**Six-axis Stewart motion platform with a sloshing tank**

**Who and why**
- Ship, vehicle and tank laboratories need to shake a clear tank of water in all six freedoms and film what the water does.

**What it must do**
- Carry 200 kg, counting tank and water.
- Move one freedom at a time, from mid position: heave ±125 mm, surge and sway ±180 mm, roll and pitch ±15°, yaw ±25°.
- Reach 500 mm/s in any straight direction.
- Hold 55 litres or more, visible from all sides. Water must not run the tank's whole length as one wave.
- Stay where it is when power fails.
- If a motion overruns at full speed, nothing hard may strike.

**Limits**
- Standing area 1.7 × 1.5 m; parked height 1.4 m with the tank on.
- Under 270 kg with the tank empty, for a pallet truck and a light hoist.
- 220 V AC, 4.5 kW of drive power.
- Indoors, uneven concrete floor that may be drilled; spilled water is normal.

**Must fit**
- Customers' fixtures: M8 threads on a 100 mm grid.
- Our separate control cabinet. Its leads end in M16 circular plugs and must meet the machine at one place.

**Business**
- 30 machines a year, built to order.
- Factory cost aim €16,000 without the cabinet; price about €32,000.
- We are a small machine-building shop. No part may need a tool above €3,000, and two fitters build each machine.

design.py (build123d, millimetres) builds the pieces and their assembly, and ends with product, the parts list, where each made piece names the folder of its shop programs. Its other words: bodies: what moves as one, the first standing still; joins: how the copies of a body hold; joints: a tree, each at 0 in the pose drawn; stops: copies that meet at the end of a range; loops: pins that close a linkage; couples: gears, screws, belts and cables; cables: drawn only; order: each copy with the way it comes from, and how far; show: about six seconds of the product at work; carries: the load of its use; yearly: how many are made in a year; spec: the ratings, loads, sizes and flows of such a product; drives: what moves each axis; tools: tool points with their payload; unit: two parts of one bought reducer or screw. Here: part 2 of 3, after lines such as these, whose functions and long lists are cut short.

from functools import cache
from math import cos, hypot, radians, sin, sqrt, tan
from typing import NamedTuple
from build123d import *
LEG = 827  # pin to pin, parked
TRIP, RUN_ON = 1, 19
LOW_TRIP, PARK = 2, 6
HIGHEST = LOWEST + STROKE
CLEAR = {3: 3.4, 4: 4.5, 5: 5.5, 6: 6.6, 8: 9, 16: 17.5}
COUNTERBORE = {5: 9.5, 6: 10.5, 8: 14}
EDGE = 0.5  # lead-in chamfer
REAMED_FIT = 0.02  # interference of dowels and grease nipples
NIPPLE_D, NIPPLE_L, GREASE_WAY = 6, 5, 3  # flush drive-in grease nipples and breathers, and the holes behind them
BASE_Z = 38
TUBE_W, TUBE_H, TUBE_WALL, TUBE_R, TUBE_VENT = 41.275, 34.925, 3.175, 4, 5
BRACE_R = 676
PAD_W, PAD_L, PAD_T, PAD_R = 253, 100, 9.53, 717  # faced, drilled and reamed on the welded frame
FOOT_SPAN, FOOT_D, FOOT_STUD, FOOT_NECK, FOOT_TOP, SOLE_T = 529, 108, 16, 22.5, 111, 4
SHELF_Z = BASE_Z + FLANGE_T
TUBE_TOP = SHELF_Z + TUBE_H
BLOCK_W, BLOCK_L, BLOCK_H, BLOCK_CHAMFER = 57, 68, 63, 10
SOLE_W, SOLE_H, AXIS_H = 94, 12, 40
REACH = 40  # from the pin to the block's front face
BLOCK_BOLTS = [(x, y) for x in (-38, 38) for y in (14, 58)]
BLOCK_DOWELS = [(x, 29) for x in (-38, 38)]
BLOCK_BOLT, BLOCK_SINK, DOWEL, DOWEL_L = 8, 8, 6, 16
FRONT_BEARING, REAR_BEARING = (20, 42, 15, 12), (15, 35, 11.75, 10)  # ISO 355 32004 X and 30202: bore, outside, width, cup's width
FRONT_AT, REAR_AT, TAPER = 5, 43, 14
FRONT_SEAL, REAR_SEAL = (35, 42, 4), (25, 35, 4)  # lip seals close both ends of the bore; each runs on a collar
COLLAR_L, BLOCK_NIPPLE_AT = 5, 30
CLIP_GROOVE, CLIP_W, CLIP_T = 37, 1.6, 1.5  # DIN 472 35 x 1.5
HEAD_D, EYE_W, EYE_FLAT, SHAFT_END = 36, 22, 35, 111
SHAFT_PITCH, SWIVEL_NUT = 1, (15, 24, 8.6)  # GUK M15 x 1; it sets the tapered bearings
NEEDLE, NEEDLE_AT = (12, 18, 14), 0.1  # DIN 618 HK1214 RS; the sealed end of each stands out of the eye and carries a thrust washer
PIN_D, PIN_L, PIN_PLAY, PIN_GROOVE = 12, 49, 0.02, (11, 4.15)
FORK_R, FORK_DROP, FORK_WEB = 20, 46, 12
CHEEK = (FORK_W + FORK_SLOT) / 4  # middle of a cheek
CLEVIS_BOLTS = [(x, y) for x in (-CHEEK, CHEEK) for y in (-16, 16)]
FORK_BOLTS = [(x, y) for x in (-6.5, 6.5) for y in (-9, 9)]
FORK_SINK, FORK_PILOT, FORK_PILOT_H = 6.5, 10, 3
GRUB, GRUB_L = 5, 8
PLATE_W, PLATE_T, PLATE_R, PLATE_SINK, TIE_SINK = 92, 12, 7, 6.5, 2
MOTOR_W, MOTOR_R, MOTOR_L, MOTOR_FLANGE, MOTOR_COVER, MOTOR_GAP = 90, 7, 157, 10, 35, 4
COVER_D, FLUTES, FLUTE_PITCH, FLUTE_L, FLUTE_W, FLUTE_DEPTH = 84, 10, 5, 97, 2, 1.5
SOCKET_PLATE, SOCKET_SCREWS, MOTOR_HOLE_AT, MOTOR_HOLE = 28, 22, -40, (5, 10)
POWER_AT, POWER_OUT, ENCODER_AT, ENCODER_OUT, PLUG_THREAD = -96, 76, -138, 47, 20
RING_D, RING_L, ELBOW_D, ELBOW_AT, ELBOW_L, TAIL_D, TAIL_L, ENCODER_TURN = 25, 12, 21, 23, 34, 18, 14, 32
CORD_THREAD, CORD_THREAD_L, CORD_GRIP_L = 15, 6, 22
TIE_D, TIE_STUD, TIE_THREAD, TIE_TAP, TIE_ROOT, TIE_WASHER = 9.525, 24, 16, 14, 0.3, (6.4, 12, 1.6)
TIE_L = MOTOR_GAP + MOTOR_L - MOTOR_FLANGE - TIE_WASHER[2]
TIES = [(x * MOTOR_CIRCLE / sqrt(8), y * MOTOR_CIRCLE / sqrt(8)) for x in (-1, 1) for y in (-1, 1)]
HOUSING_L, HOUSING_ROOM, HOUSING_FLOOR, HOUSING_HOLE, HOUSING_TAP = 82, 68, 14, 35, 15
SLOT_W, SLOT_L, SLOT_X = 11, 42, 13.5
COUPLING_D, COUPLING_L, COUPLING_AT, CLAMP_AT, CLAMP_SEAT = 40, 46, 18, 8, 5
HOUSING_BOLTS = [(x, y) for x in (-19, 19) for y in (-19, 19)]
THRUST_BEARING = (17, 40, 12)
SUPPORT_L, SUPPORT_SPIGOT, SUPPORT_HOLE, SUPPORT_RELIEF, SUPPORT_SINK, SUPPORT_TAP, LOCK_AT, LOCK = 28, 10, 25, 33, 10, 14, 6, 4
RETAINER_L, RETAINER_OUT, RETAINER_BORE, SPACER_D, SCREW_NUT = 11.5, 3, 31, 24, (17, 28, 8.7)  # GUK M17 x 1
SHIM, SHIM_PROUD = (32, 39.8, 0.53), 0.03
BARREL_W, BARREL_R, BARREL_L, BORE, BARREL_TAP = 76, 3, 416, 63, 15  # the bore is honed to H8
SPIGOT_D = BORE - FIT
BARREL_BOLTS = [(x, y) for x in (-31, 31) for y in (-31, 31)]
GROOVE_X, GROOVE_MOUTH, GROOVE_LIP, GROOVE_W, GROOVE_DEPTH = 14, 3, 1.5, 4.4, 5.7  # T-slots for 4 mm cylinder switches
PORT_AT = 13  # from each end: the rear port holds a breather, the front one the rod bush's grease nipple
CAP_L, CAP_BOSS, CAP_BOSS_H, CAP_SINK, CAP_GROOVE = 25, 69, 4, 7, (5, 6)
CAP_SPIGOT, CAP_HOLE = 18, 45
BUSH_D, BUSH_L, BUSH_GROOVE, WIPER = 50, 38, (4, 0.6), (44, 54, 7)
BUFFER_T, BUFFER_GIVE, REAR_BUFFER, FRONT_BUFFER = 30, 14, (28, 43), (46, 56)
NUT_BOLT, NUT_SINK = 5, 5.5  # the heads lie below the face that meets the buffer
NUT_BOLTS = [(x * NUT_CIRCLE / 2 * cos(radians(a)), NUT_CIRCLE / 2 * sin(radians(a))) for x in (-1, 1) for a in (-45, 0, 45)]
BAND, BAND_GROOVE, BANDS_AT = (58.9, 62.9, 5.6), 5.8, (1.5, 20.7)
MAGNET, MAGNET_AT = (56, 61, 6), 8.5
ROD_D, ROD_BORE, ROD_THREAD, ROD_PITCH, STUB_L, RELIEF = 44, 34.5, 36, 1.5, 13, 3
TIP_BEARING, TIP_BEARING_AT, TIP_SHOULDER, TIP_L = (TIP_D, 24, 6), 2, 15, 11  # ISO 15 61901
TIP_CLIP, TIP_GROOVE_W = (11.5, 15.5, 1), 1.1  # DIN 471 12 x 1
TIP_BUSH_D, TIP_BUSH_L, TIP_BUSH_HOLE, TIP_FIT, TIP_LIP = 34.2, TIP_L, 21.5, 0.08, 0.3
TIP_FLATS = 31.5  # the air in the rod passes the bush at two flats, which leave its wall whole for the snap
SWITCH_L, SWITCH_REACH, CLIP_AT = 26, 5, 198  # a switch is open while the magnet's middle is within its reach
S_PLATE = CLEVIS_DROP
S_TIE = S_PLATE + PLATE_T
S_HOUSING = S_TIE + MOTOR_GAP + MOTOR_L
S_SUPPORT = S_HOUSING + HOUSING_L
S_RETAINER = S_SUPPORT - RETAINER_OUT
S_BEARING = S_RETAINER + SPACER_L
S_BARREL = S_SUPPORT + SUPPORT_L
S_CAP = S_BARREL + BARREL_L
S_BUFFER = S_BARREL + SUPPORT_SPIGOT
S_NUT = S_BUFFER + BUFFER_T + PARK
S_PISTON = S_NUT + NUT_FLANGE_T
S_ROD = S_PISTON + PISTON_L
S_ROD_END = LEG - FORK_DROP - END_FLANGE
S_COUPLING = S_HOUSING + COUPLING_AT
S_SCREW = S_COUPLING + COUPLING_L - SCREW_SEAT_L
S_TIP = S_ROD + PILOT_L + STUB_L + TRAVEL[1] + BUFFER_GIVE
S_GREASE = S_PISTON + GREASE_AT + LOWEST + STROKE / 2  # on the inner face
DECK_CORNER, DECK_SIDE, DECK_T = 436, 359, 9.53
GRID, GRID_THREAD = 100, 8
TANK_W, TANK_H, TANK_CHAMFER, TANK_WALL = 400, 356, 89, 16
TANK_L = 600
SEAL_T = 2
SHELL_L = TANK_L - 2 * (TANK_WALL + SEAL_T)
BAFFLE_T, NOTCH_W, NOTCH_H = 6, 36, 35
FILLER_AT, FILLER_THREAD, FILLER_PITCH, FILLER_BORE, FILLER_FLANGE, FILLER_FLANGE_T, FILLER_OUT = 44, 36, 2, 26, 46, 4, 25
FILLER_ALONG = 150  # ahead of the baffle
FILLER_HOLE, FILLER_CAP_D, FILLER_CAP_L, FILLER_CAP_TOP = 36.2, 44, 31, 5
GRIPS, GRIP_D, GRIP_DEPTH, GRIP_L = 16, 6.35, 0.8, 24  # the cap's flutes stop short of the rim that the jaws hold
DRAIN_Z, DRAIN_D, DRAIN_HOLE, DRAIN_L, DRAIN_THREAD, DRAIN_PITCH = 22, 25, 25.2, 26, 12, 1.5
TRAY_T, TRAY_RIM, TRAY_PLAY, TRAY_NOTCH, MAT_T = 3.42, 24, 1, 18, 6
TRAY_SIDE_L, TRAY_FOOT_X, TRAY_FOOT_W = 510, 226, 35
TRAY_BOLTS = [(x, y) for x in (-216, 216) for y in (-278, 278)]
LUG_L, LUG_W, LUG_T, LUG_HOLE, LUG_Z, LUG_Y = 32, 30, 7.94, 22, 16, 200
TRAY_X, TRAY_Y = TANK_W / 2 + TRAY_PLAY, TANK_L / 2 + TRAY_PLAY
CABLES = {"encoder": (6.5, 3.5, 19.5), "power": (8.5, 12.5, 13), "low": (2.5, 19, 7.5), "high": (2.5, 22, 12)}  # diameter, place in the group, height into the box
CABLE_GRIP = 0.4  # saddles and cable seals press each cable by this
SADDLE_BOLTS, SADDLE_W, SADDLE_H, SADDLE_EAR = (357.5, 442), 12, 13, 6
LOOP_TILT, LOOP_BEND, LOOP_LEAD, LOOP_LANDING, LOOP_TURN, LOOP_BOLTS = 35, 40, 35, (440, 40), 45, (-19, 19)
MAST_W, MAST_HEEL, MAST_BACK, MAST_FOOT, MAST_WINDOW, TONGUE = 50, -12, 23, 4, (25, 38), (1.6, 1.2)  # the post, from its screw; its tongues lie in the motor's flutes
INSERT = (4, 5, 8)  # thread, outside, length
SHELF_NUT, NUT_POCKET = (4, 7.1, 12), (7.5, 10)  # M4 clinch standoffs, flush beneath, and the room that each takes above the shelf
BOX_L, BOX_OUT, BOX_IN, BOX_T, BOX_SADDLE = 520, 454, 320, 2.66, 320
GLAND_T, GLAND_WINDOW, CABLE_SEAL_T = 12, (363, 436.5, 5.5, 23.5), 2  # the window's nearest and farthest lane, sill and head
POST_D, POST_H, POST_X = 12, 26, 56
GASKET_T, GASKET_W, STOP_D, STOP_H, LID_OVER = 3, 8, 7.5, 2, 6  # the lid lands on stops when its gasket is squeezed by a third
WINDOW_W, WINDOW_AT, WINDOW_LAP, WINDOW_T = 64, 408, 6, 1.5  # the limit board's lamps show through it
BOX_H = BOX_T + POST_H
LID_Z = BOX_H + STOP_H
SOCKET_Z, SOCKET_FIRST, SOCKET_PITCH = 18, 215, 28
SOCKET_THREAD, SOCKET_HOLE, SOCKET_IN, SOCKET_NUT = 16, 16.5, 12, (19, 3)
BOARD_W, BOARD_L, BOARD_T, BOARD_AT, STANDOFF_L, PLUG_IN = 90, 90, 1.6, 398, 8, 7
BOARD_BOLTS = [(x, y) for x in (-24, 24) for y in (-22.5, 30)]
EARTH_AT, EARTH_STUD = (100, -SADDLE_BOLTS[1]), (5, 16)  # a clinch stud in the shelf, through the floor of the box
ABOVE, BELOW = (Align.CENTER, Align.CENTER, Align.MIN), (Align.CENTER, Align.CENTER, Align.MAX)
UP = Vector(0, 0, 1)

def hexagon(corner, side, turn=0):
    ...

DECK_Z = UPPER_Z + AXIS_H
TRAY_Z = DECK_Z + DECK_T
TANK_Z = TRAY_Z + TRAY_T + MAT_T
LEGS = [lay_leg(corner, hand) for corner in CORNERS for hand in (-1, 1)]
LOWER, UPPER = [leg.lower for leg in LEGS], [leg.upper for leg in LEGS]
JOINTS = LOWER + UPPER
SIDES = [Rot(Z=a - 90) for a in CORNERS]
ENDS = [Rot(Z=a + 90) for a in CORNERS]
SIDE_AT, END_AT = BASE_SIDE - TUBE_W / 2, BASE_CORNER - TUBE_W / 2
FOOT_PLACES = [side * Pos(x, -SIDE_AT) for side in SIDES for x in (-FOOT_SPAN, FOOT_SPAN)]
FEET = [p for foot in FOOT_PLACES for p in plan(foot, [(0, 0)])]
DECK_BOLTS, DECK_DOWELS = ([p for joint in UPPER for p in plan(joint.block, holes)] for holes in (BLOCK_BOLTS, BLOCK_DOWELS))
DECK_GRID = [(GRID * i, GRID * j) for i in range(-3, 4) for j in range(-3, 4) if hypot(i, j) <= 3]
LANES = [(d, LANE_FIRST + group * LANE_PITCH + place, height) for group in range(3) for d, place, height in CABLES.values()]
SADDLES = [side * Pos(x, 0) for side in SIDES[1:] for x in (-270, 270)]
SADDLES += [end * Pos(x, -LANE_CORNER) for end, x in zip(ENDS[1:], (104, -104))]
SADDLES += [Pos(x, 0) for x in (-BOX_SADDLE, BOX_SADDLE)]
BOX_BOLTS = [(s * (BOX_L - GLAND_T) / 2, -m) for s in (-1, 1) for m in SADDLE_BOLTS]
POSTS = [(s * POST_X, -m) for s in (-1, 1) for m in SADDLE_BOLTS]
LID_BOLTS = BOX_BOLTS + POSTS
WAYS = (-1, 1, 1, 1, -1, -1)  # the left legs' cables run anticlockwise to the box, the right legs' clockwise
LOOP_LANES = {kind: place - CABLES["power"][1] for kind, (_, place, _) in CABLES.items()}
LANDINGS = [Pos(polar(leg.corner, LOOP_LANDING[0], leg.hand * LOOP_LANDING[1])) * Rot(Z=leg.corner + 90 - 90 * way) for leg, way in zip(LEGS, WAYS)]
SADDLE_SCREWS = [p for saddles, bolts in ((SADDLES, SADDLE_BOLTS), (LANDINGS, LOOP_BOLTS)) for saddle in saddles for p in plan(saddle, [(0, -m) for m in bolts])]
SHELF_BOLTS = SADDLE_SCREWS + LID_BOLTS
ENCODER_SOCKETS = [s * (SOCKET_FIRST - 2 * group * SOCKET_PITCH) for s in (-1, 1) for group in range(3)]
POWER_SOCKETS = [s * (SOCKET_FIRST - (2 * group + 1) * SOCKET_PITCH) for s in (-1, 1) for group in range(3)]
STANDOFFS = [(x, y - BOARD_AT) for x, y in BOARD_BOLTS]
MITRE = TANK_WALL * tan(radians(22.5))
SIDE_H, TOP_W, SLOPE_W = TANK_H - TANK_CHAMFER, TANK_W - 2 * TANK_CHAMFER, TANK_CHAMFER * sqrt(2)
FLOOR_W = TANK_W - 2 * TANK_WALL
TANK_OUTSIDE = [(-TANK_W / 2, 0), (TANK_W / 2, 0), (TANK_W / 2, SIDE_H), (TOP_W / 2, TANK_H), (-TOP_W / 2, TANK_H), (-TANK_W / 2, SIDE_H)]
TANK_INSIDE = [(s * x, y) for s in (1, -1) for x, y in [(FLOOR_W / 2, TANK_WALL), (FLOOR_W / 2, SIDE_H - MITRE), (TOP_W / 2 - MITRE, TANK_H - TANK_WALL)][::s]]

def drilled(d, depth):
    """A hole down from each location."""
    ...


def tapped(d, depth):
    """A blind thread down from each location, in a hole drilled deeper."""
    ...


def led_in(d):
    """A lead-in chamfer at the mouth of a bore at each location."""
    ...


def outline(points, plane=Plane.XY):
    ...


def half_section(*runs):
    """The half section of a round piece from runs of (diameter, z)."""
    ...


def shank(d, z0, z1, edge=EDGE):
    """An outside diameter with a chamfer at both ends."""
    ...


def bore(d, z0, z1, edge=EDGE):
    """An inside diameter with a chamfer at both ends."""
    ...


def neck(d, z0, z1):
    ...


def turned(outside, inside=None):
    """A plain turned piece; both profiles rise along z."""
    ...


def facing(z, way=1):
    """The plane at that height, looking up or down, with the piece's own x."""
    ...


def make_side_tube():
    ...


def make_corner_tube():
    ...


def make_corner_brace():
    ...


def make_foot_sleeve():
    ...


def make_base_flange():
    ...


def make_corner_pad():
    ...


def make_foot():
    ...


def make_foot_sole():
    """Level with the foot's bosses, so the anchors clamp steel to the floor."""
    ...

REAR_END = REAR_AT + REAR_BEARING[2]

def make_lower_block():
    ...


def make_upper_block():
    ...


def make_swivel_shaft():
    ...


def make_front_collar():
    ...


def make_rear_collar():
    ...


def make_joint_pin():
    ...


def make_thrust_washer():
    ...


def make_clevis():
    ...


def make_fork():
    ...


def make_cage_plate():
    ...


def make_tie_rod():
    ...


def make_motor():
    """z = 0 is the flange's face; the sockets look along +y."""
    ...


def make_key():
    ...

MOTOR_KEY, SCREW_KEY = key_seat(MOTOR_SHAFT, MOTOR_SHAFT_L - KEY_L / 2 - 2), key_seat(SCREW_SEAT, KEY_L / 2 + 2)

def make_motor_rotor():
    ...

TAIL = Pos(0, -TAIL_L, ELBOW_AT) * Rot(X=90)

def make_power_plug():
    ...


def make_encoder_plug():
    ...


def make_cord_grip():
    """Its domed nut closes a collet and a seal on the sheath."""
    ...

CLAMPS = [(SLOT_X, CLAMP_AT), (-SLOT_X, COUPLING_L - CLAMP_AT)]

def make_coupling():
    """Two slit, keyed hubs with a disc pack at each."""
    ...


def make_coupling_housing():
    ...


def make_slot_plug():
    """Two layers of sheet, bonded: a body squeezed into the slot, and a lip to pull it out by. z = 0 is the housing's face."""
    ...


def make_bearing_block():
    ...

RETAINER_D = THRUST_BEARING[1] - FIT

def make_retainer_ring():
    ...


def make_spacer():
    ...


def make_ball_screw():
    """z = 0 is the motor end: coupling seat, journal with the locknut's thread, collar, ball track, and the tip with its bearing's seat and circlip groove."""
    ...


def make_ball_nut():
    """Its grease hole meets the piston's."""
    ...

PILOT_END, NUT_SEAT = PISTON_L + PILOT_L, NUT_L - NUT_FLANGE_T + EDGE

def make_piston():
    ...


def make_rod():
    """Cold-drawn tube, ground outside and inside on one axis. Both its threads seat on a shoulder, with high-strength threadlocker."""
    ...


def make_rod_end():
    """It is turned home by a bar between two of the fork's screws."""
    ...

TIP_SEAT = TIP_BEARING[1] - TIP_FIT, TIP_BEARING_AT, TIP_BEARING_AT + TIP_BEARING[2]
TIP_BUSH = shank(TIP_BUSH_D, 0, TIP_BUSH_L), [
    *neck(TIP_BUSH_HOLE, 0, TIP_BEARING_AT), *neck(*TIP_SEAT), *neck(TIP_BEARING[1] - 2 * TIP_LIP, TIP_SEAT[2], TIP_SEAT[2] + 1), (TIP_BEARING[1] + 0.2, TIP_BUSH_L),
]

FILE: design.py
def make_tip_bush():
    with BuildPart() as bush:
        add(turned(*TIP_BUSH))
        Box(TIP_FLATS, 2 * TIP_BUSH_D, TIP_BUSH_L, align=ABOVE, mode=Mode.INTERSECT)
    return bush.part


def switch_groove(x):
    """A T-slot in the +y face, in the order of an anticlockwise outline."""
    face, lip, floor = BARREL_W / 2, BARREL_W / 2 - GROOVE_LIP, BARREL_W / 2 - GROOVE_DEPTH
    half = [(GROOVE_MOUTH / 2, face), (GROOVE_MOUTH / 2, lip), (GROOVE_W / 2, lip), (GROOVE_W / 2, floor)]
    return [(x + u, v) for u, v in half] + [(x - u, v) for u, v in half[::-1]]


PORTS = {
    "breather": Pos(BARREL_W / 2, 0, PORT_AT) * Rot(Y=90),
    "bush": Pos(BARREL_W / 2, 0, BARREL_L - PORT_AT) * Rot(Y=90),
    "nut": Pos(0, BARREL_W / 2, S_GREASE - S_BARREL) * Rot(X=-90),
}


def make_barrel():
    """The outer face, -y, is plain."""
    with BuildPart() as barrel:
        with BuildSketch():
            RectangleRounded(BARREL_W, BARREL_W, BARREL_R)
            Circle(BORE / 2, mode=Mode.SUBTRACT)
            with Locations(Rot(Z=-90), Rot(Z=0), Rot(Z=90)):
                for x in (-GROOVE_X, GROOVE_X):
                    Polygon(*switch_groove(x)[::-1], align=None, mode=Mode.SUBTRACT)
        extrude(amount=BARREL_L)
        with Locations(facing(0, -1), facing(BARREL_L)):
            led_in(BORE)
            with Locations(*BARREL_BOLTS):
                tapped(6, BARREL_TAP)
        with Locations(*PORTS.values()):
            drilled(NIPPLE_D - REAMED_FIT, BARREL_W / 4)
    return barrel.part


CAP_TOP = CAP_L + CAP_BOSS_H


def make_front_cap():
    with BuildPart() as cap:
        with BuildSketch():
            RectangleRounded(BARREL_W, BARREL_W, BARREL_R)
        extrude(amount=CAP_L)
        add(turned([*shank(SPIGOT_D, -CAP_SPIGOT, 0)[:2], (SPIGOT_D, 0), *neck(CAP_BOSS, 0, CAP_TOP)]))
        Hole(CAP_HOLE / 2)
        with Locations((0, BARREL_W / 2)), GridLocations(2 * GROOVE_X, 0, 2, 1):  # the switches slide in through these
            Box(CAP_GROOVE[0], 2 * CAP_GROOVE[1], CAP_TOP, align=ABOVE, mode=Mode.SUBTRACT)
        with Locations(facing(-CAP_SPIGOT, -1)):
            drilled(BUSH_D, BUSH_L)
            led_in(BUSH_D)
        with Locations(facing(CAP_TOP)):
            drilled(WIPER[1], WIPER[2])
            led_in(WIPER[1])
        with Locations(facing(CAP_L)), Locations(*BARREL_BOLTS):
            CounterBoreHole(CLEAR[6] / 2, COUNTERBORE[6] / 2, CAP_SINK)
        with Locations(Plane((SPIGOT_D / 2, 0, -PORT_AT), z_dir=(1, 0, 0))):  # from the barrel's front nipple to the bush
            drilled(GREASE_WAY, SPIGOT_D / 2)
    return cap.part


# Pressing closes the bore by 0.06 and the chrome takes 0.03, which leaves 0.06 of play
BUSH_OUTSIDE, BUSH_BORE = BUSH_D + 0.08, ROD_D + 0.15
ROD_BUSH = shank(BUSH_OUTSIDE, 0, BUSH_L), bore(BUSH_BORE, 0, BUSH_L)
BUSH_GREASE = [CAP_SPIGOT - PORT_AT + s * BUSH_GROOVE[0] / 2 for s in (-1, 1)]


def make_rod_bush():
    """Grease runs round the outer groove and through two holes to the inner one."""
    with BuildPart() as bush:
        add(turned(*ROD_BUSH))
        for d in BUSH_OUTSIDE, BUSH_BORE:
            revolve(half_section(neck(d - 2 * BUSH_GROOVE[1], *BUSH_GREASE), neck(d + 2 * BUSH_GROOVE[1], *BUSH_GREASE[::-1])), Axis.Z, mode=Mode.SUBTRACT)
        with Locations(Plane.YZ), Locations((0, CAP_SPIGOT - PORT_AT)):
            Hole(GREASE_WAY / 2)
    return bush.part


def make_rear_buffer():
    return make_ring(*REAR_BUFFER, BUFFER_T)


def make_front_buffer():
    return make_ring(*FRONT_BUFFER, BUFFER_T)


def make_wiper():
    d, outer, width = WIPER
    return turned([*neck(outer, 0, width), (d + 2, width), (d + 1, width + 2)], [(d + 3, 0), (d + 3, width - 3), (d, width + 1), (d, width + 2)])


def make_limit_switch():
    """Its clamp screw wedges it under the lips of the slot."""
    with BuildPart() as switch:
        Box(GROOVE_W - 0.2, GROOVE_DEPTH - GROOVE_LIP, SWITCH_L)
        with Locations((0, GROOVE_LIP, 0)):
            Box(GROOVE_MOUTH - 0.2, GROOVE_DEPTH - GROOVE_LIP - 0.4, SWITCH_L)
    return switch.part


def make_lead_clip():
    with BuildPart() as clip:
        with BuildSketch():
            Rectangle(12, 4.5, align=(Align.CENTER, Align.MIN))
            Rectangle(6.4, 3.3, align=(Align.CENTER, Align.MIN), mode=Mode.SUBTRACT)
        extrude(amount=4, both=True)
    return clip.part


# ---------------------------------------------------------------- deck and tank


def make_deck():
    with BuildPart() as deck:
        extrude(outline(hexagon(DECK_CORNER, DECK_SIDE, 180)), DECK_T)
        with Locations(facing(DECK_T)):
            with Locations(*DECK_BOLTS):
                CounterSinkHole(CLEAR[BLOCK_BOLT] / 2, 2.24 * BLOCK_BOLT / 2, counter_sink_angle=90)
            with Locations(*DECK_DOWELS):
                Hole((DOWEL - REAMED_FIT) / 2)
            with Locations(*DECK_GRID):
                Hole(GRID_THREAD / 2)
            with Locations(*TRAY_BOLTS):
                Hole(6 / 2)
    return deck.part


def bent_wall(inside, height, t):
    """The section of a wall bent up at inside from a floor t thick, on a radius of one thickness."""
    with BuildSketch() as wall:
        with Locations((inside - t, 2 * t)):
            Circle(2 * t)
            Circle(t, mode=Mode.SUBTRACT)
            Rectangle(2 * t, 2 * t, align=(Align.MIN, Align.MAX), mode=Mode.INTERSECT)
        with Locations((inside, 2 * t)):
            Rectangle(t, height - 2 * t, align=Align.MIN)
    return wall.sketch


TRAY_END_L = 2 * (TRAY_X - TRAY_T)
TRAY_FOOT_Y = TRAY_Y - TRAY_T


def make_tank_tray():
    with BuildPart() as tray:
        with BuildSketch():
            Rectangle(TRAY_END_L, 2 * TRAY_FOOT_Y)
            with GridLocations(0, 2 * TRAY_FOOT_Y - TRAY_FOOT_W, 1, 2):
                Rectangle(2 * TRAY_FOOT_X, TRAY_FOOT_W)
            with Locations(*TRAY_BOLTS):
                Circle(CLEAR[6] / 2, mode=Mode.SUBTRACT)
        extrude(amount=TRAY_T)
        for way in (-1, 1):
            across, along = Plane((0, 0, 0), (way, 0, 0), (0, -way, 0)), Plane((0, 0, 0), (0, way, 0), (way, 0, 0))
            extrude(across * bent_wall(TRAY_X, TRAY_RIM, TRAY_T), TRAY_SIDE_L / 2, both=True)
            extrude(along * bent_wall(TRAY_Y, TRAY_RIM, TRAY_T), TRAY_END_L / 2 - TRAY_T, both=True)
        with Locations(Plane((0, 0, TANK_Z - TRAY_Z + DRAIN_Z), z_dir=(0, 1, 0))):
            Hole(TRAY_NOTCH)
    return tray.part


def make_lifting_lug():
    with BuildPart() as lug:
        with BuildSketch():
            Rectangle(LUG_L, LUG_W, align=(Align.MIN, Align.CENTER))
            fillet(vertices().group_by(Axis.X)[-1], 10)
        extrude(amount=LUG_T)
        with Locations((LUG_HOLE, 0)):
            Hole(8 / 2)
    return lug.part


MAT_W, MAT_L = TANK_W - 8, TANK_L - 8


def make_tank_mat():
    with BuildPart() as mat:
        with BuildSketch():
            RectangleRounded(MAT_W, MAT_L, 5)
        extrude(amount=MAT_T)
    return mat.part


def strip(width, left, right):
    """The section of a wall: its outside lies on y = 0, and its edges lean in by left and right."""
    return [(-width / 2, 0), (left - width / 2, -TANK_WALL), (width / 2 - right, -TANK_WALL), (width / 2, 0)]


FLOOR, SIDE_WALL, SLOPE, TOP = strip(FLOOR_W, 0, 0), strip(SIDE_H, 0, MITRE), strip(SLOPE_W, MITRE, MITRE), strip(TOP_W, MITRE, MITRE)
FILLER_X = SLOPE_W / 2 - FILLER_AT


def tank_wall(section, filler=False):
    with BuildPart() as wall:
        extrude(outline(section), SHELL_L / 2, both=True)
        if filler:
            with Locations(Plane((FILLER_X, 0, FILLER_ALONG), z_dir=(0, 1, 0))):
                Hole(FILLER_HOLE / 2)
    return wall.part


def make_tank_floor():
    return tank_wall(FLOOR)


def make_tank_side():
    return tank_wall(SIDE_WALL)


def make_tank_slope():
    return tank_wall(SLOPE)


def make_filler_slope():
    return tank_wall(SLOPE, filler=True)


def make_tank_top():
    return tank_wall(TOP)


def make_tank_end():
    with BuildPart() as end:
        extrude(outline(TANK_OUTSIDE), TANK_WALL)
        with Locations((0, DRAIN_Z)):
            Hole(DRAIN_HOLE / 2)
    return end.part


def make_end_gasket():
    """Bonded between the shell and an end, it takes up the swelling of the wet walls."""
    with BuildPart() as gasket:
        with BuildSketch():
            Polygon(*TANK_OUTSIDE, align=None)
            Polygon(*TANK_INSIDE, align=None, mode=Mode.SUBTRACT)
        extrude(amount=SEAL_T)
    return gasket.part


def make_baffle():
    """Air passes the upper notch and water the lower."""
    with BuildPart() as baffle:
        with BuildSketch():
            Polygon(*TANK_INSIDE, align=None)
            with Locations((0, TANK_WALL), (0, TANK_H - TANK_WALL)):
                SlotOverall(2 * NOTCH_H, NOTCH_W, rotation=90, mode=Mode.SUBTRACT)
        extrude(amount=BAFFLE_T)
    return baffle.part


# z = 0 is the outside of the wall
FILLER_NECK = (
    [*neck(FILLER_FLANGE, -TANK_WALL - FILLER_FLANGE_T, -TANK_WALL), *neck(FILLER_THREAD, -TANK_WALL, FILLER_OUT - 1.5), (FILLER_THREAD - 3, FILLER_OUT)],
    neck(FILLER_BORE, -TANK_WALL - FILLER_FLANGE_T, FILLER_OUT),
)
CAP_ROOM = FILLER_CAP_L - FILLER_CAP_TOP
FILLER_CAP = shank(FILLER_CAP_D, 0, FILLER_CAP_L), [*neck(FILLER_THREAD, 0, CAP_ROOM - 5), *neck(FILLER_THREAD + 0.6, CAP_ROOM - 5, CAP_ROOM), *neck(0, CAP_ROOM, FILLER_CAP_L)]
SEAL_D = FILLER_THREAD - 2.4
DRAIN = shank(DRAIN_D, 0, DRAIN_L), neck(DRAIN_THREAD, 0, DRAIN_L)


def make_filler_neck():
    return turned(*FILLER_NECK)


GRIP_AT = (FILLER_CAP_D + GRIP_D) / 2 - GRIP_DEPTH


def make_filler_cap():
    with BuildPart() as cap:
        add(turned(*FILLER_CAP))
        with Locations(facing(FILLER_CAP_L)), PolarLocations(GRIP_AT, GRIPS):
            drilled(GRIP_D, GRIP_L)
    return cap.part


def make_cap_seal():
    return turned(neck(SEAL_D, 0, SEAL_T))


def make_drain_sleeve():
    return turned(*DRAIN)


def make_drain_valve():
    """It opens only while a hose's coupling is pushed on, so no water runs onto the deck."""
    with BuildPart() as valve:
        add(turned([*neck(DRAIN_THREAD, -12, 0), *neck(17, 0, 2), *neck(12, 2, 12), *neck(10, 12, 14), *shank(12, 14, 20)], [*neck(0, -12, 16), *neck(8, 16, 20)]))
        with BuildSketch(Plane.XY.offset(2)):
            RegularPolygon(17 / 2, 6, major_radius=False)
        extrude(amount=6)
    return valve.part


def make_eye_bolt():
    """JIS B 1168 M8; its ring stands in the y-z plane."""
    with BuildPart() as bolt:
        add(turned([*neck(8, -15, 0), (16, 0), (16, 3), (10, 5)]))
        with Locations(Plane((0, 0, 17), z_dir=(1, 0, 0))):
            Torus(13.15, 3.15)
    return bolt.part


# ---------------------------------------------------------------- cable ways and connector box


def over_nut():
    """A screw hole at each location on the shelf, with room for the standoff."""
    Cylinder(CLEAR[4] / 2, LID_Z, align=ABOVE, mode=Mode.SUBTRACT)
    Cylinder(NUT_POCKET[0] / 2, NUT_POCKET[1], align=ABOVE, mode=Mode.SUBTRACT)


def saddle(lanes, bolts):
    """Presses cables that run along x, each (diameter, place toward -y), onto the face beneath."""
    with BuildPart() as bridge:
        with BuildSketch(Plane.YZ):
            with Locations((-sum(bolts) / 2, 0)):
                Rectangle(bolts[1] - bolts[0] + 2 * SADDLE_EAR, SADDLE_H, align=(Align.CENTER, Align.MIN))
            for d, lane in lanes:
                with Locations((-lane, 0)):
                    Rectangle(d + 2, 2 * (d - CABLE_GRIP), mode=Mode.SUBTRACT)
        extrude(amount=SADDLE_W / 2, both=True)
        with Locations(*[(0, -m) for m in bolts]):
            over_nut()
    return bridge.part


def make_cable_saddle():
    return saddle([(d, lane) for d, lane, _ in LANES], SADDLE_BOLTS)


def make_loop_saddle():
    return saddle([(CABLES[kind][0], lane) for kind, lane in LOOP_LANES.items()], LOOP_BOLTS)


# In a cylinder's frame: the power cable leaves its cord grip up the leg and bends out by LOOP_TILT onto the post's seat
LOOP_WAY, SEAT_UP = (way.rotate(Axis.X, -LOOP_TILT) for way in (UP, Vector(0, 1, 0)))
BEND_CENTRE = Vector(0, POWER_OUT + ELBOW_AT + LOOP_BEND, S_HOUSING + POWER_AT + TAIL_L + CORD_GRIP_L)
SEAT = BEND_CENTRE - SEAT_UP * (LOOP_BEND + CABLES["power"][0] / 2) + LOOP_WAY * SADDLE_W / 2
POST_FOOT = Vector(0, MOTOR_W / 2, S_HOUSING + MOTOR_HOLE_AT)


def make_cable_post():
    """Stands on the motor's inner face, on its tapped hole, with y out of that face; the switches' leads turn in its window."""
    seat = Plane(SEAT - POST_FOOT, (1, 0, 0), SEAT_UP)
    near, far = (seat.origin + LOOP_WAY * s * SADDLE_W / 2 for s in (-1, 1))
    side = [(0, MAST_HEEL), (MAST_FOOT, MAST_HEEL), (MAST_FOOT, near.Z), (near.Y, near.Z), (far.Y, far.Z), (near.Y, MAST_BACK), (0, MAST_BACK)]
    with BuildPart() as post:
        extrude(outline(side, Plane.YZ), MAST_W / 2, both=True)
        with Locations((0, 0, near.Z)):
            Box(*MAST_WINDOW, MAST_BACK, align=(Align.CENTER, Align.MIN, Align.MIN), mode=Mode.SUBTRACT)
        with Locations((0, 0, MAST_HEEL)), GridLocations(8 * FLUTE_PITCH, 0, 2, 1):
            Box(*TONGUE, -2 * MAST_HEEL, align=(Align.CENTER, Align.MAX, Align.MIN))
        with Locations(Plane.ZX):
            Cylinder(CLEAR[MOTOR_HOLE[0]] / 2, MAST_FOOT, align=ABOVE, mode=Mode.SUBTRACT)
        with Locations(seat), Locations(*[(x, 0) for x in LOOP_BOLTS]):
            drilled(INSERT[1], INSERT[2] + 1.5)
    return post.part


BOX_W, BOX_MIDDLE = BOX_OUT - BOX_IN, (BOX_OUT + BOX_IN) / 2
SOCKETS = [*POWER_SOCKETS, *ENCODER_SOCKETS, 0]

def make_connector_box():
    with BuildPart() as box:
        with Locations((0, -BOX_MIDDLE)):
            Box(BOX_L, BOX_W - 4 * BOX_T, BOX_T, align=ABOVE)
        for way in (-1, 1):
            extrude(Plane((0, -BOX_MIDDLE), (0, way, 0), (way, 0, 0)) * bent_wall(BOX_W / 2 - BOX_T, BOX_H, BOX_T), BOX_L / 2, both=True)
        with Locations(*LID_BOLTS):
            Hole(NUT_POCKET[0] / 2)
        with Locations(EARTH_AT):
            Hole(CLEAR[EARTH_STUD[0]] / 2)
        with Locations(*STANDOFFS):
            Hole(4.2 / 2)
        with Locations(*[Plane((x, -BOX_IN, SOCKET_Z), z_dir=(0, 1, 0)) for x in SOCKETS]):
            drilled(SOCKET_HOLE, BOX_T)
    return box.part


def make_box_lid():
    """Its screws earth it; it overhangs the cable seals."""
    with BuildPart() as lid:
        with BuildSketch():
            with Locations((0, -BOX_MIDDLE)):
                RectangleRounded(BOX_L + 2 * LID_OVER, BOX_W, 2)
            with Locations(*LID_BOLTS):
                Circle(CLEAR[4] / 2, mode=Mode.SUBTRACT)
            with Locations((0, -WINDOW_AT)):
                RectangleRounded(WINDOW_W, WINDOW_W, 4, mode=Mode.SUBTRACT)
        extrude(amount=BOX_T)
    return lid.part


def make_lid_window():
    """Bedded on the lid in sealant."""
    with BuildPart() as window:
        with BuildSketch():
            RectangleRounded(WINDOW_W + 2 * WINDOW_LAP, WINDOW_W + 2 * WINDOW_LAP, WINDOW_LAP)
        extrude(amount=WINDOW_T)
    return window.part


def make_lid_gasket():
    """Closed-cell foam on the walls, the gland blocks and the posts, so every screw passes outside the sealed room."""
    with BuildPart() as gasket:
        with BuildSketch():
            with Locations((0, -BOX_MIDDLE)):
                Rectangle(BOX_L + 2 * CABLE_SEAL_T, BOX_W)
                Rectangle(BOX_L - 2 * (GLAND_T + CABLE_SEAL_T), BOX_W - 2 * GASKET_W, mode=Mode.SUBTRACT)
                with GridLocations(2 * POST_X, 0, 2, 1):
                    Rectangle(2 * GASKET_W, BOX_W)
            with Locations(*LID_BOLTS):
                Circle(STOP_D / 2 + 0.2, mode=Mode.SUBTRACT)
        extrude(amount=GASKET_T)
    return gasket.part


def make_lid_post():
    """Keeps the lid shut between the ends; z = 0 is the shelf."""
    with BuildPart() as post:
        add(turned([*neck(POST_D, BOX_T, BOX_H), *neck(STOP_D, BOX_H, LID_Z)]))
        over_nut()
    return post.part


GLAND_W = BOX_W - 2 * BOX_T - 0.6


def make_gland_block():
    """Closes an end of the box, bedded all round in polyurethane sealant; three legs' cables pass its window."""
    near, far, sill, head = GLAND_WINDOW
    with BuildPart() as block:
        with BuildSketch(Plane.YZ):
            with Locations((-BOX_MIDDLE, BOX_T)):
                Rectangle(GLAND_W, POST_H, align=(Align.CENTER, Align.MIN))
            fillet(vertices().group_by(Axis.Y)[0], BOX_T)
            with Locations((-far, sill)):
                Rectangle(far - near, head - sill, align=Align.MIN, mode=Mode.SUBTRACT)
        extrude(amount=GLAND_T / 2, both=True)
        with Locations(*[(0, -m) for m in SADDLE_BOLTS]):
            with Locations((0, 0, BOX_H)):
                Cylinder(STOP_D / 2, STOP_H, align=ABOVE)
            over_nut()
    return block.part


def make_cable_seal():
    """Bonded over a gland block's window, it hugs each cable in a hole of its own; x is the box's y, and y its height."""
    near, far, _, head = GLAND_WINDOW
    with BuildPart() as seal:
        with BuildSketch():
            with Locations((-(near + far) / 2, BOX_T)):
                Rectangle(far - near + 2 * GASKET_W, head + 4 - BOX_T, align=(Align.CENTER, Align.MIN))
            for d, lane, height in LANES:
                with Locations((-lane, height)):
                    Circle((d - CABLE_GRIP) / 2, mode=Mode.SUBTRACT)
        extrude(amount=CABLE_SEAL_T)
    return seal.part


def make_socket():
    """z = 0 is the panel's face; a key in the mouth turns the plug."""
    with BuildPart() as socket:
        add(turned([*neck(SOCKET_THREAD, -SOCKET_IN, 0), *neck(20, 0, 3), *neck(17, 3, 14)], [*neck(0, -SOCKET_IN, 4), *neck(14, 4, 14)]))
        with Locations((0, 7, 9)):
            Box(2, 2, 10)
    return socket.part


def make_socket_nut():
    with BuildPart() as nut:
        with BuildSketch():
            RegularPolygon(SOCKET_NUT[0] / 2, 6, major_radius=False)
            Circle(SOCKET_THREAD / 2, mode=Mode.SUBTRACT)
        extrude(amount=SOCKET_NUT[1])
    return nut.part


def make_limit_board():
    with BuildPart() as board:
        with BuildSketch():
            Rectangle(BOARD_W, BOARD_L)
            with Locations(*BOARD_BOLTS):
                Circle(3.2 / 2, mode=Mode.SUBTRACT)
        extrude(amount=BOARD_T)
    return board.part


# ---------------------------------------------------------------- standard parts

CAP_HEADS = {5: (8.5, 4), 6: (10, 5), 8: (13, 6)}  # head, key
BUTTON_HEADS = {3: (5.7, 2), 4: (7.6, 2.5), 6: (10.5, 4)}
NUTS = {5: (8, 4.7), 16: (24, 14.8)}  # across flats, height
WASHERS = {5: (5.3, 10, 1), 16: (17, 30, 3)}
SPRING_WASHER = (16.2, 27.4, 3.5)


def hex_socket(key, top, depth):
    with BuildSketch(Plane.XY.offset(top)) as socket:
        RegularPolygon(key / 2, 6, major_radius=False)
    extrude(socket.sketch, -depth, mode=Mode.SUBTRACT)


def socket_screw(d, length, head, key, depth):
    tip = min(0.12 * d, 0.6)
    with BuildPart() as screw:
        add(turned([(d - 2 * tip, -length), (d, tip - length), *head]))
        hex_socket(key, head[-1][1], depth)
    return screw.part


@cache
def make_cap_screw(d, length):
    head, key = CAP_HEADS[d]
    return socket_screw(d, length, [(d, 0), *neck(head, 0, 0.9 * d), (head - 0.17 * d, d)], key, 0.55 * d)


@cache
def make_button_screw(d, length):
    head, key = BUTTON_HEADS[d]
    return socket_screw(d, length, [(d, 0), *neck(head, 0, 0.08 * d), (0.85 * head, 0.3 * d), (0.55 * head, 0.55 * d)], key, 0.35 * d)


def make_countersunk_screw(d, length):
    return socket_screw(d, length, [(d, -0.62 * d), (2.24 * d, 0)], 5, 0.44 * d)


@cache
def make_set_screw(d, length):
    return socket_screw(d, length, [(d, 0)], d / 2, 0.39 * length)


def make_nut(d, insert=0):
    flats, height = NUTS[d]
    with BuildPart() as nut:
        with BuildSketch():
            RegularPolygon(flats / 2, 6, major_radius=False)
        extrude(amount=height)
        add(turned(shank(1.2 * flats, 0, height, 0.1 * flats)), mode=Mode.INTERSECT)
        if insert:
            add(turned([(flats - 1, height), (flats - 3.2, height + insert)]))
        Hole(d / 2)
    return nut.part


def make_locknut(d, outer, height):
    with BuildPart() as nut:
        with BuildSketch():
            Circle(outer / 2)
            Circle(d / 2, mode=Mode.SUBTRACT)
            with PolarLocations(outer / 2, 4, 45):
                Rectangle(4, 4, mode=Mode.SUBTRACT)
        extrude(amount=height)
    return nut.part


def make_ring(d, outer, height):
    with BuildPart() as ring:
        with BuildSketch():
            Circle(outer / 2)
            Circle(d / 2, mode=Mode.SUBTRACT)
        extrude(amount=height)
    return ring.part


def make_inner_ring(d, outer, width):
    return turned(neck(d + 0.36 * (outer - d), 0, width), bore(d, 0, width))


def make_outer_ring(d, outer, width):
    return turned(shank(outer, 0, width), neck(d + 0.36 * (outer - d) + 0.1, 0, width))


def raceway(outer, width, cup, z):
    """The diameter of a tapered bearing's cup at z from its cone's back."""
    return outer - 3.2 - 2 * (z - width + cup) * tan(radians(TAPER))


def make_cup(d, outer, width, cup):
    return turned(shank(outer, width - cup, width), [(raceway(outer, width, cup, z), z) for z in (width - cup, width)])


def make_cone(d, outer, width, cup):
    """With its rollers and cage."""
    rollers = [(raceway(outer, width, cup, z) - 0.02, z) for z in (width - cup, width - 1)]
    return turned([*neck(d + 9, 0, width - cup), *rollers], bore(d, 0, width - 1))


def make_lip_seal(d, outer, width):
    """The lip is at z = 0, toward the outside."""
    return turned(neck(outer, 0, width), [*neck(d, 0, 1), *neck(d + 2, 2, width)])


def make_nipple(hole):
    """z = 0 is its face, flush with the work."""
    return turned([*shank(NIPPLE_D, -NIPPLE_L, 0)[:2], (NIPPLE_D, 0)], [*neck(0, -NIPPLE_L, -1), (hole - 2, -1), (hole, 0)])


def make_circlip(d, outer, thickness, gap):
    with BuildPart() as clip:
        add(make_ring(d, outer, thickness))
        Box(outer, gap, 2 * thickness, align=(Align.MIN, Align.CENTER, Align.CENTER), mode=Mode.SUBTRACT)
    return clip.part


# ---------------------------------------------------------------- assembly

FLIP = Rot(X=180)
ALONG_X, ALONG_Y = Rot(Y=90), Rot(X=-90)
MAGNET_PARKED = S_PISTON + MAGNET_AT + MAGNET[2] / 2
SWITCHES = {"low": (GROOVE_X, MAGNET_PARKED - LOW_TRIP - SWITCH_REACH), "high": (-GROOVE_X, MAGNET_PARKED + HIGHEST + TRIP + SWITCH_REACH)}
SWITCH_Y = (BARREL_W - GROOVE_DEPTH - GROOVE_LIP) / 2
TANK = Pos(0, 0, TANK_Z) * Rot(X=90)
SLOPES = [TANK * Pos(s * (TANK_W - TANK_CHAMFER) / 2, TANK_H - TANK_CHAMFER / 2) * Rot(Z=-45 * s) for s in (-1, 1)]
FILLER = SLOPES[0] * Pos(FILLER_X, 0, FILLER_ALONG) * ALONG_Y
CAP_SEAT = FILLER_OUT + 0.8 * SEAL_T - CAP_ROOM  # the seal is squeezed by a fifth
SHELL_ENDS = [TANK * Rot(Y=turn) * Pos(Z=SHELL_L / 2) for turn in (0, 180)]
DRAINS = [end * Pos(0, DRAIN_Z, SEAL_T) for end in SHELL_ENDS]
LUGS = [Rot(Z=turn) * Pos(TRAY_X + TRAY_T, y, TRAY_Z + LUG_Z) for turn in (0, 180) for y in (-LUG_Y, LUG_Y)]
SHELF = Pos(0, 0, SHELF_Z)
LEADS_AT = (LOOP_LANES["low"] + LOOP_LANES["high"]) / 2


def plug_place(kind, way):
    """In a cylinder's frame; the encoder's elbow is turned so that its cable passes the power socket."""
    out, at, turn = (POWER_OUT, POWER_AT, 0) if kind == "power" else (ENCODER_OUT, ENCODER_AT, way * ENCODER_TURN)
    return Pos(0, out, S_HOUSING + at) * ALONG_Y * Rot(Z=turn)


def on_seat(way):
    """In a cylinder's frame: the post's seat, as its saddle lies on it."""
    return Location(Plane(SEAT, LOOP_WAY * way, SEAT_UP))


def by_way(piece, places):
    """Copies on each cylinder, at the places that go with the way its cables run."""
    return [leg.cylinder() * place * piece for leg, way in zip(LEGS, WAYS) for place in places(way)]


def on_cylinders(piece, station, points=((0, 0),), turn=Location()):
    return [leg.cylinder(station) * Pos(*p) * turn * piece for leg in LEGS for p in points]


def on_rods(piece, station, points=((0, 0),), turn=Location()):
    return [leg.rod(station) * Pos(*p) * turn * piece for leg in LEGS for p in points]


def on_shafts(piece, *places):
    return [joint.shaft * place * piece for joint in JOINTS for place in places]


def on_blocks(piece, joints, points, z, turn=Location()):
    return [joint.block * Pos(x, y, z) * turn * piece for joint in joints for x, y in points]


def at_points(piece, points, z, turn=Location()):
    return [Pos(x, y, z) * turn * piece for x, y in points]


def each(piece, places):
    return [place * piece for place in places]


def in_panel(piece, places, depth=0):
    return [SHELF * Pos(x, -BOX_IN - depth, SOCKET_Z) * ALONG_Y * piece for x in places]


if __name__ == "__main__":
    tube_z, dowel = SHELF_Z + TUBE_H / 2, turned(shank(DOWEL, 0, DOWEL_L, 0.6))
    front, rear = Pos(Z=REACH + FRONT_AT), Pos(Z=REACH + REAR_END) * FLIP
    nipple = make_nipple(4)
    thrust = [(0, 0, 0), (0, 0, THRUST_BEARING[2])]
    socket = make_socket()
    assembly = Compound(children=[
        Pos(Z=BASE_Z) * make_base_flange(),  # Base flange-1
        *each(make_side_tube(), [side * Pos(0, -SIDE_AT, tube_z) for side in SIDES]),  # Side tube
        *each(make_corner_tube(), [end * Pos(0, -END_AT, tube_z) for end in ENDS]),  # Corner tube
        *each(make_corner_brace(), [end * Pos(0, -BRACE_R, tube_z) for end in ENDS]),  # Corner brace
        *each(make_corner_pad(), [end * Pos(0, -PAD_R, TUBE_TOP) for end in ENDS]),  # Corner pad
        *at_points(make_foot_sleeve(), FEET, SHELF_Z),  # Foot sleeve
        *each(make_foot(), FOOT_PLACES),  # Foot
        *each(make_foot_sole(), FOOT_PLACES),  # Foot sole
        *at_points(make_nut(FOOT_STUD), FEET, BASE_Z - NUTS[FOOT_STUD][1]),  # Levelling nut
        *at_points(make_ring(*WASHERS[FOOT_STUD]), FEET, TUBE_TOP),  # Foot washer
        *at_points(make_ring(*SPRING_WASHER), FEET, TUBE_TOP + WASHERS[FOOT_STUD][2]),  # Spring washer
        *at_points(make_nut(FOOT_STUD), FEET, TUBE_TOP + WASHERS[FOOT_STUD][2] + SPRING_WASHER[2]),  # Foot nut
        *each(make_lower_block(), [joint.block for joint in LOWER]),  # Lower block
        *each(make_upper_block(), [joint.block for joint in UPPER]),  # Upper block
        *on_blocks(dowel, JOINTS, BLOCK_DOWELS, 0.5 - PAD_T),  # Dowel
        *on_blocks(make_cap_screw(BLOCK_BOLT, 12), LOWER, BLOCK_BOLTS, SOLE_H - BLOCK_SINK),  # Base screw
        *on_blocks(make_countersunk_screw(BLOCK_BOLT, 20), UPPER, BLOCK_BOLTS, -DECK_T, FLIP),  # Deck screw
        *on_blocks(nipple, JOINTS, [(0, BLOCK_NIPPLE_AT)], BLOCK_H),  # Block nipple
        *on_shafts(make_circlip(CLIP_GROOVE - 7, CLIP_GROOVE, CLIP_T, 8), Pos(Z=REACH + REAR_AT - CLIP_T)),  # Circlip
        *on_shafts(make_cup(*FRONT_BEARING), front),  # Front cup
        *on_shafts(make_cone(*FRONT_BEARING), front),  # Front cone
        *on_shafts(make_cup(*REAR_BEARING), rear),  # Rear cup
        *on_shafts(make_cone(*REAR_BEARING), rear),  # Rear cone
        *on_shafts(make_lip_seal(*FRONT_SEAL), Pos(Z=REACH + EDGE)),  # Front seal
        *on_shafts(make_lip_seal(*REAR_SEAL), Pos(Z=REACH + REAR_END + COLLAR_L - EDGE) * FLIP),  # Rear seal
        *on_shafts(make_swivel_shaft(), Location()),  # Swivel shaft
        *on_shafts(make_front_collar(), Pos(Z=REACH)),  # Front collar
        *on_shafts(make_rear_collar(), Pos(Z=REACH + REAR_END)),  # Rear collar
        *on_shafts(make_locknut(*SWIVEL_NUT), Pos(Z=REACH + REAR_END + COLLAR_L)),  # Swivel locknut
        *on_shafts(make_ring(*NEEDLE), *[Rot(Y=a) * Pos(Z=NEEDLE_AT) for a in (90, -90)]),  # Needle bearing
        *on_shafts(make_thrust_washer(), *[Rot(Y=a) * Pos(Z=EYE_W / 2) for a in (90, -90)]),  # Thrust washer
        *each(make_joint_pin(), [joint.fork * ALONG_X for joint in JOINTS]),  # Joint pin
        *each(make_set_screw(GRUB, GRUB_L), [joint.fork * Pos(CHEEK, 0, PIN_GROOVE[0] / 2 + GRUB_L) for joint in JOINTS]),  # Pin set screw
        *each(make_clevis(), [joint.fork for joint in LOWER]),  # Clevis
        *on_cylinders(make_cage_plate(), S_PLATE),  # Cage plate
        *on_cylinders(make_cap_screw(6, 20), S_TIE - PLATE_SINK, CLEVIS_BOLTS),  # Clevis screw
        *on_cylinders(make_cap_screw(5, 20), S_PLATE + TIE_SINK, TIES, FLIP),  # Tie screw
        *on_cylinders(make_tie_rod(), S_TIE, TIES),  # Tie rod
        *on_cylinders(make_ring(*TIE_WASHER), S_TIE + TIE_L, TIES),  # Tie washer
        *on_cylinders(make_motor(), S_HOUSING),  # Motor
        *on_cylinders(make_motor_rotor(), S_HOUSING),  # Motor rotor
        *by_way(make_power_plug(), lambda way: [plug_place("power", way)]),  # Power plug
        *by_way(make_encoder_plug(), lambda way: [plug_place("encoder", way)]),  # Encoder plug
        *by_way(make_cord_grip(), lambda way: [plug_place(kind, way) * TAIL for kind in ("power", "encoder")]),  # Cord grip
        *by_way(make_lead_clip(), lambda way: [Pos(-way * LEADS_AT, MOTOR_W / 2, CLIP_AT)]),  # Lead clip
        *on_cylinders(make_cable_post(), 0, [POST_FOOT]),  # Cable post
        *on_cylinders(make_cap_screw(MOTOR_HOLE[0], 12), 0, [POST_FOOT + (0, MAST_FOOT, 0)], ALONG_Y),  # Post screw
        *by_way(turned(neck(INSERT[1], -INSERT[2], 0), neck(INSERT[0], -INSERT[2], 0)), lambda way: [on_seat(way) * Pos(0, y) for y in LOOP_BOLTS]),  # Post insert
        *each(make_loop_saddle(), [leg.cylinder() * on_seat(way) for leg, way in zip(LEGS, WAYS)] + [SHELF * landing for landing in LANDINGS]),  # Loop saddle
        *by_way(make_button_screw(INSERT[0], 20), lambda way: [on_seat(way) * Pos(0, y, SADDLE_H) for y in LOOP_BOLTS]),  # Loop screw
        *on_cylinders(make_key(), S_HOUSING, turn=MOTOR_KEY),  # Motor key
        *on_cylinders(make_key(), S_SCREW, turn=SCREW_KEY),  # Screw key
        *on_cylinders(make_coupling(), S_COUPLING),  # Coupling
        *on_cylinders(make_cap_screw(5, 16), S_COUPLING, [(x, CLAMP_SEAT, z) for x, z in CLAMPS], ALONG_Y),  # Clamp screw
        *on_cylinders(make_coupling_housing(), S_HOUSING),  # Coupling housing
        *on_cylinders(make_slot_plug(), S_HOUSING, [(x, MOTOR_W / 2, HOUSING_L / 2) for x in (-SLOT_X, SLOT_X)], ALONG_Y),  # Slot plug
        *on_cylinders(make_cap_screw(6, 25), S_SUPPORT - HOUSING_FLOOR, HOUSING_BOLTS, FLIP),  # Housing screw
        *on_cylinders(make_bearing_block(), S_SUPPORT),  # Bearing block
        *on_cylinders(make_outer_ring(*THRUST_BEARING), S_BEARING, thrust),  # Thrust outer ring
        *on_cylinders(make_inner_ring(*THRUST_BEARING), S_BEARING, thrust),  # Thrust inner ring
        *on_cylinders(make_ring(*SHIM), S_RETAINER + RETAINER_L),  # Preload shim
        *on_cylinders(make_retainer_ring(), S_RETAINER),  # Retainer ring
        *on_cylinders(make_set_screw(LOCK, 16), S_SUPPORT + LOCK_AT, [(0, -RETAINER_D / 2 - 16)], Rot(X=90)),  # Retainer set screw
        *on_cylinders(make_spacer(), S_RETAINER),  # Spacer
        *on_cylinders(make_locknut(*SCREW_NUT), S_RETAINER - SCREW_NUT[2]),  # Screw locknut
        *on_cylinders(make_ball_screw(), S_SCREW),  # Ball screw
        *on_cylinders(make_tip_bush(), S_TIP),  # Tip bush
        *on_cylinders(make_outer_ring(*TIP_BEARING), S_TIP + TIP_BEARING_AT),  # Tip outer ring
        *on_cylinders(make_inner_ring(*TIP_BEARING), S_TIP + TIP_BEARING_AT),  # Tip inner ring
        *on_cylinders(make_circlip(*TIP_CLIP, 3), S_TIP + TIP_SEAT[2]),  # Tip circlip
        *on_cylinders(make_rear_buffer(), S_BUFFER),  # Rear buffer
        *on_cylinders(make_barrel(), S_BARREL),  # Barrel
        *on_cylinders(make_nipple(5), S_BARREL, turn=PORTS["breather"]),  # Breather
        *on_cylinders(nipple, S_BARREL, turn=PORTS["bush"]),  # Bush nipple
        *on_cylinders(nipple, S_BARREL, turn=PORTS["nut"]),  # Nut nipple
        *on_cylinders(make_cap_screw(6, 30), S_SUPPORT + SUPPORT_SINK, BARREL_BOLTS, FLIP),  # Barrel screw
        *by_way(make_limit_switch(), lambda way: [Pos(way * x, SWITCH_Y, s) for x, s in SWITCHES.values()]),  # Limit switch
        *on_cylinders(make_front_cap(), S_CAP),  # Front cap
        *on_cylinders(make_cap_screw(6, 30), S_CAP + CAP_L - CAP_SINK, BARREL_BOLTS),  # Cap screw
        *on_cylinders(make_rod_bush(), S_CAP - CAP_SPIGOT),  # Rod bush
        *on_cylinders(make_front_buffer(), S_CAP - CAP_SPIGOT - BUFFER_T),  # Front buffer
        *on_cylinders(make_wiper(), S_CAP + CAP_TOP - WIPER[2]),  # Wiper
        *on_rods(make_ball_nut(), S_NUT),  # Ball nut
        *on_rods(make_cap_screw(NUT_BOLT, 16), S_NUT + NUT_SINK, NUT_BOLTS, FLIP),  # Nut screw
        *on_rods(make_piston(), S_PISTON),  # Piston
        *on_rods(make_ring(*BAND), S_PISTON + (BAND_GROOVE - BAND[2]) / 2, [(0, 0, z) for z in BANDS_AT]),  # Guide band
        *on_rods(make_ring(*MAGNET), S_PISTON + MAGNET_AT),  # Magnet band
        *on_rods(make_rod(), S_ROD),  # Rod
        *on_rods(make_rod_end(), S_ROD_END),  # Rod end
        *on_rods(make_fork(), LEG),  # Fork
        *on_rods(make_cap_screw(6, 16), LEG - FORK_DROP + FORK_WEB - FORK_SINK, FORK_BOLTS),  # Fork screw
        Pos(Z=DECK_Z) * make_deck(),  # Deck-1
        Pos(Z=TRAY_Z) * make_tank_tray(),  # Tank tray-1
        *at_points(make_button_screw(6, 12), TRAY_BOLTS, TRAY_Z + TRAY_T),  # Tray screw
        *each(make_lifting_lug(), LUGS),  # Lifting lug
        *each(make_eye_bolt(), [lug * Pos(LUG_HOLE, 0, LUG_T) for lug in LUGS]),  # Eye bolt
        Pos(Z=TRAY_Z + TRAY_T) * make_tank_mat(),  # Tank mat-1
        TANK * Rot(Z=180) * make_tank_floor(),  # Tank floor-1
        *each(make_tank_side(), [TANK * Rot(Y=a) * Pos(-TANK_W / 2, SIDE_H / 2) * Rot(Z=90) for a in (0, 180)]),  # Tank side
        SLOPES[0] * make_filler_slope(),  # Filler slope-1
        SLOPES[1] * make_tank_slope(),  # Tank slope-1
        TANK * Pos(0, TANK_H) * make_tank_top(),  # Tank top-1
        *each(make_end_gasket(), SHELL_ENDS),  # End gasket
        *each(make_tank_end(), [end * Pos(Z=SEAL_T) for end in SHELL_ENDS]),  # Tank end
        TANK * Pos(Z=-BAFFLE_T / 2) * make_baffle(),  # Baffle-1
        FILLER * make_filler_neck(),  # Filler neck-1
        FILLER * Pos(Z=CAP_SEAT + CAP_ROOM - SEAL_T) * make_cap_seal(),  # Cap seal-1
        FILLER * Pos(Z=CAP_SEAT) * make_filler_cap(),  # Filler cap-1
        *each(make_drain_sleeve(), DRAINS),  # Drain sleeve
        *each(make_drain_valve(), [drain * Pos(Z=DRAIN_L) for drain in DRAINS]),  # Drain valve
        *at_points(make_ring(*SHELF_NUT), SHELF_BOLTS, BASE_Z),  # Shelf standoff
        *each(make_cable_saddle(), [SHELF * saddle for saddle in SADDLES]),  # Cable saddle
        *at_points(make_button_screw(4, 10), SADDLE_SCREWS, SHELF_Z + SADDLE_H),  # Saddle screw
        SHELF * make_connector_box(),  # Connector box-1
        *each(make_gland_block(), [SHELF * Pos(x, 0) for x, _ in BOX_BOLTS[::2]]),  # Gland block
        *each(make_cable_seal(), [SHELF * Location(Plane.YZ.offset(x)) for x in (-BOX_L / 2 - CABLE_SEAL_T, BOX_L / 2)]),  # Cable seal
        *at_points(make_lid_post(), POSTS, SHELF_Z),  # Lid post
        *in_panel(socket, POWER_SOCKETS),  # Power socket
        *in_panel(socket, ENCODER_SOCKETS),  # Encoder socket
        *in_panel(socket, [0]),  # Limit socket
        *in_panel(make_socket_nut(), SOCKETS, BOX_T + SOCKET_NUT[1]),  # Socket nut
        *at_points(make_ring(3, 4.2, STANDOFF_L), STANDOFFS, SHELF_Z),  # Standoff
        SHELF * Pos(0, -BOARD_AT, STANDOFF_L) * make_limit_board(),  # Limit board-1
        *at_points(make_button_screw(3, 6), STANDOFFS, SHELF_Z + STANDOFF_L + BOARD_T),  # Board screw
        SHELF * Pos(Z=LID_Z - GASKET_T) * make_lid_gasket(),  # Lid gasket-1
        SHELF * Pos(Z=LID_Z) * make_box_lid(),  # Box lid-1
        SHELF * Pos(0, -WINDOW_AT, LID_Z + BOX_T) * make_lid_window(),  # Lid window-1
        *at_points(make_button_screw(4, 30), LID_BOLTS, SHELF_Z + LID_Z + BOX_T),  # Box screw

        *at_points(turned([(EARTH_STUD[0], 0), *shank(EARTH_STUD[0], 0, EARTH_STUD[1], 0.6)[2:]]), [EARTH_AT], BASE_Z),  # Earth stud
        *at_points(make_ring(*WASHERS[5]), [EARTH_AT], SHELF_Z + BOX_T),  # Earth washer
        *at_points(make_nut(5, insert=1.5), [EARTH_AT], SHELF_Z + BOX_T + WASHERS[5][2]),  # Earth nut
    ])

# ---------------------------------------------------------------- product

STEEL, C45, ALUMINIUM = "mild steel S235", "steel C45", "aluminium 6061-T6"
FRAME, PALE, GREY, WHITE = "#aab2ad paint", "#d3e0f5 paint", "#747b7d anodised", "#f4f6f6 paint"
BLACK, NATURAL, PINK, GLAZING = "black plastic", "#e6eefa plastic", "#f068b0 paint", "#8cb8c4 clear"


def made(name, material, finish, **more):
    return {name: {"folder": name.lower().replace(" ", "_"), "material": material, "finish": finish, **more}}


def bought(*names, what, **more):
    return {name: {"bought": what, **more} for name in names}


def thread(d, pitch, start, end, male=False):
    """From and to are heights on the piece's axis, or points."""
    return {"male": male, "d": d, "pitch": pitch, **{key: p if isinstance(p, tuple) else (0, 0, p) for key, p in (("from", start), ("to", end))}}


MOTOR = "AC servo motor, 90 mm flange, 220 V 750 W, 2.4 Nm, 3000 rpm, with 24 V 3.2 Nm brake and 17-bit multi-turn absolute encoder"
BALL_SCREW = "ground ball screw 20 x 10 with machined ends; flange nut with counterbores and grease holes"
FOOT = "bolt-down levelling foot M16, class 8.8, 108 mm, with two anchor holes in steel bosses through its bonded rubber sole"
SOCKET = dict(material="brass", finish="chrome", grams=25, threads=[thread(SOCKET_THREAD, 1, 0, -SOCKET_IN, male=True)])
BEARING = dict(material="bearing steel 100Cr6", finish="steel")
TAIL_THREAD = thread(CORD_THREAD, 1, (0, -TAIL_L, ELBOW_AT), (0, CORD_THREAD_L + 2 - TAIL_L, ELBOW_AT))

PIECES = {
    **made("Base flange", STEEL, FRAME),
    **made("Side tube", STEEL, FRAME),
    **made("Corner tube", STEEL, FRAME),
    **made("Corner brace", STEEL, FRAME),
    **made("Corner pad", STEEL, FRAME),
    **made("Foot sleeve", STEEL, FRAME),
    **made("Lower block", C45, PALE),
    **made("Upper block", C45, PALE),
    **made("Swivel shaft", "alloy steel 42CrMo4", "zinc steel"),
    **made("Joint pin", "case-hardening steel 16MnCr5", "blackened steel"),
    **made("Thrust washer", "phosphor bronze", "bronze"),
    **made("Clevis", C45, "#9fb2cc paint"),
    **made("Fork", C45, "#12a4e0 paint"),
    **made("Cage plate", STEEL, "#c4d8e6 paint"),
    **made("Tie rod", "alloy steel 42CrMo4", PINK),
    **made("Coupling housing", ALUMINIUM, GREY),
    **made("Slot plug", "rubber CR", "black rubber"),
    **made("Bearing block", ALUMINIUM, GREY),
    **made("Retainer ring", "free-cutting steel 11SMnPb30", "blackened steel"),
    **made("Spacer", "free-cutting steel 11SMnPb30", "blackened steel"),
    **made("Barrel", "aluminium 6063-T6", "#595d66 anodised"),
    **made("Front cap", ALUMINIUM, "#bdeef8 anodised"),
    **made("Rod bush", "phosphor bronze", "bronze"),
    **made("Rear buffer", "TPU", "#b5452c plastic"),
    **made("Front buffer", "TPU", "#b5452c plastic"),
    **made("Piston", ALUMINIUM, "aluminium", threads=[thread(ROD_THREAD, ROD_PITCH, PILOT_END + STUB_L, PILOT_END + RELIEF, male=True)]),
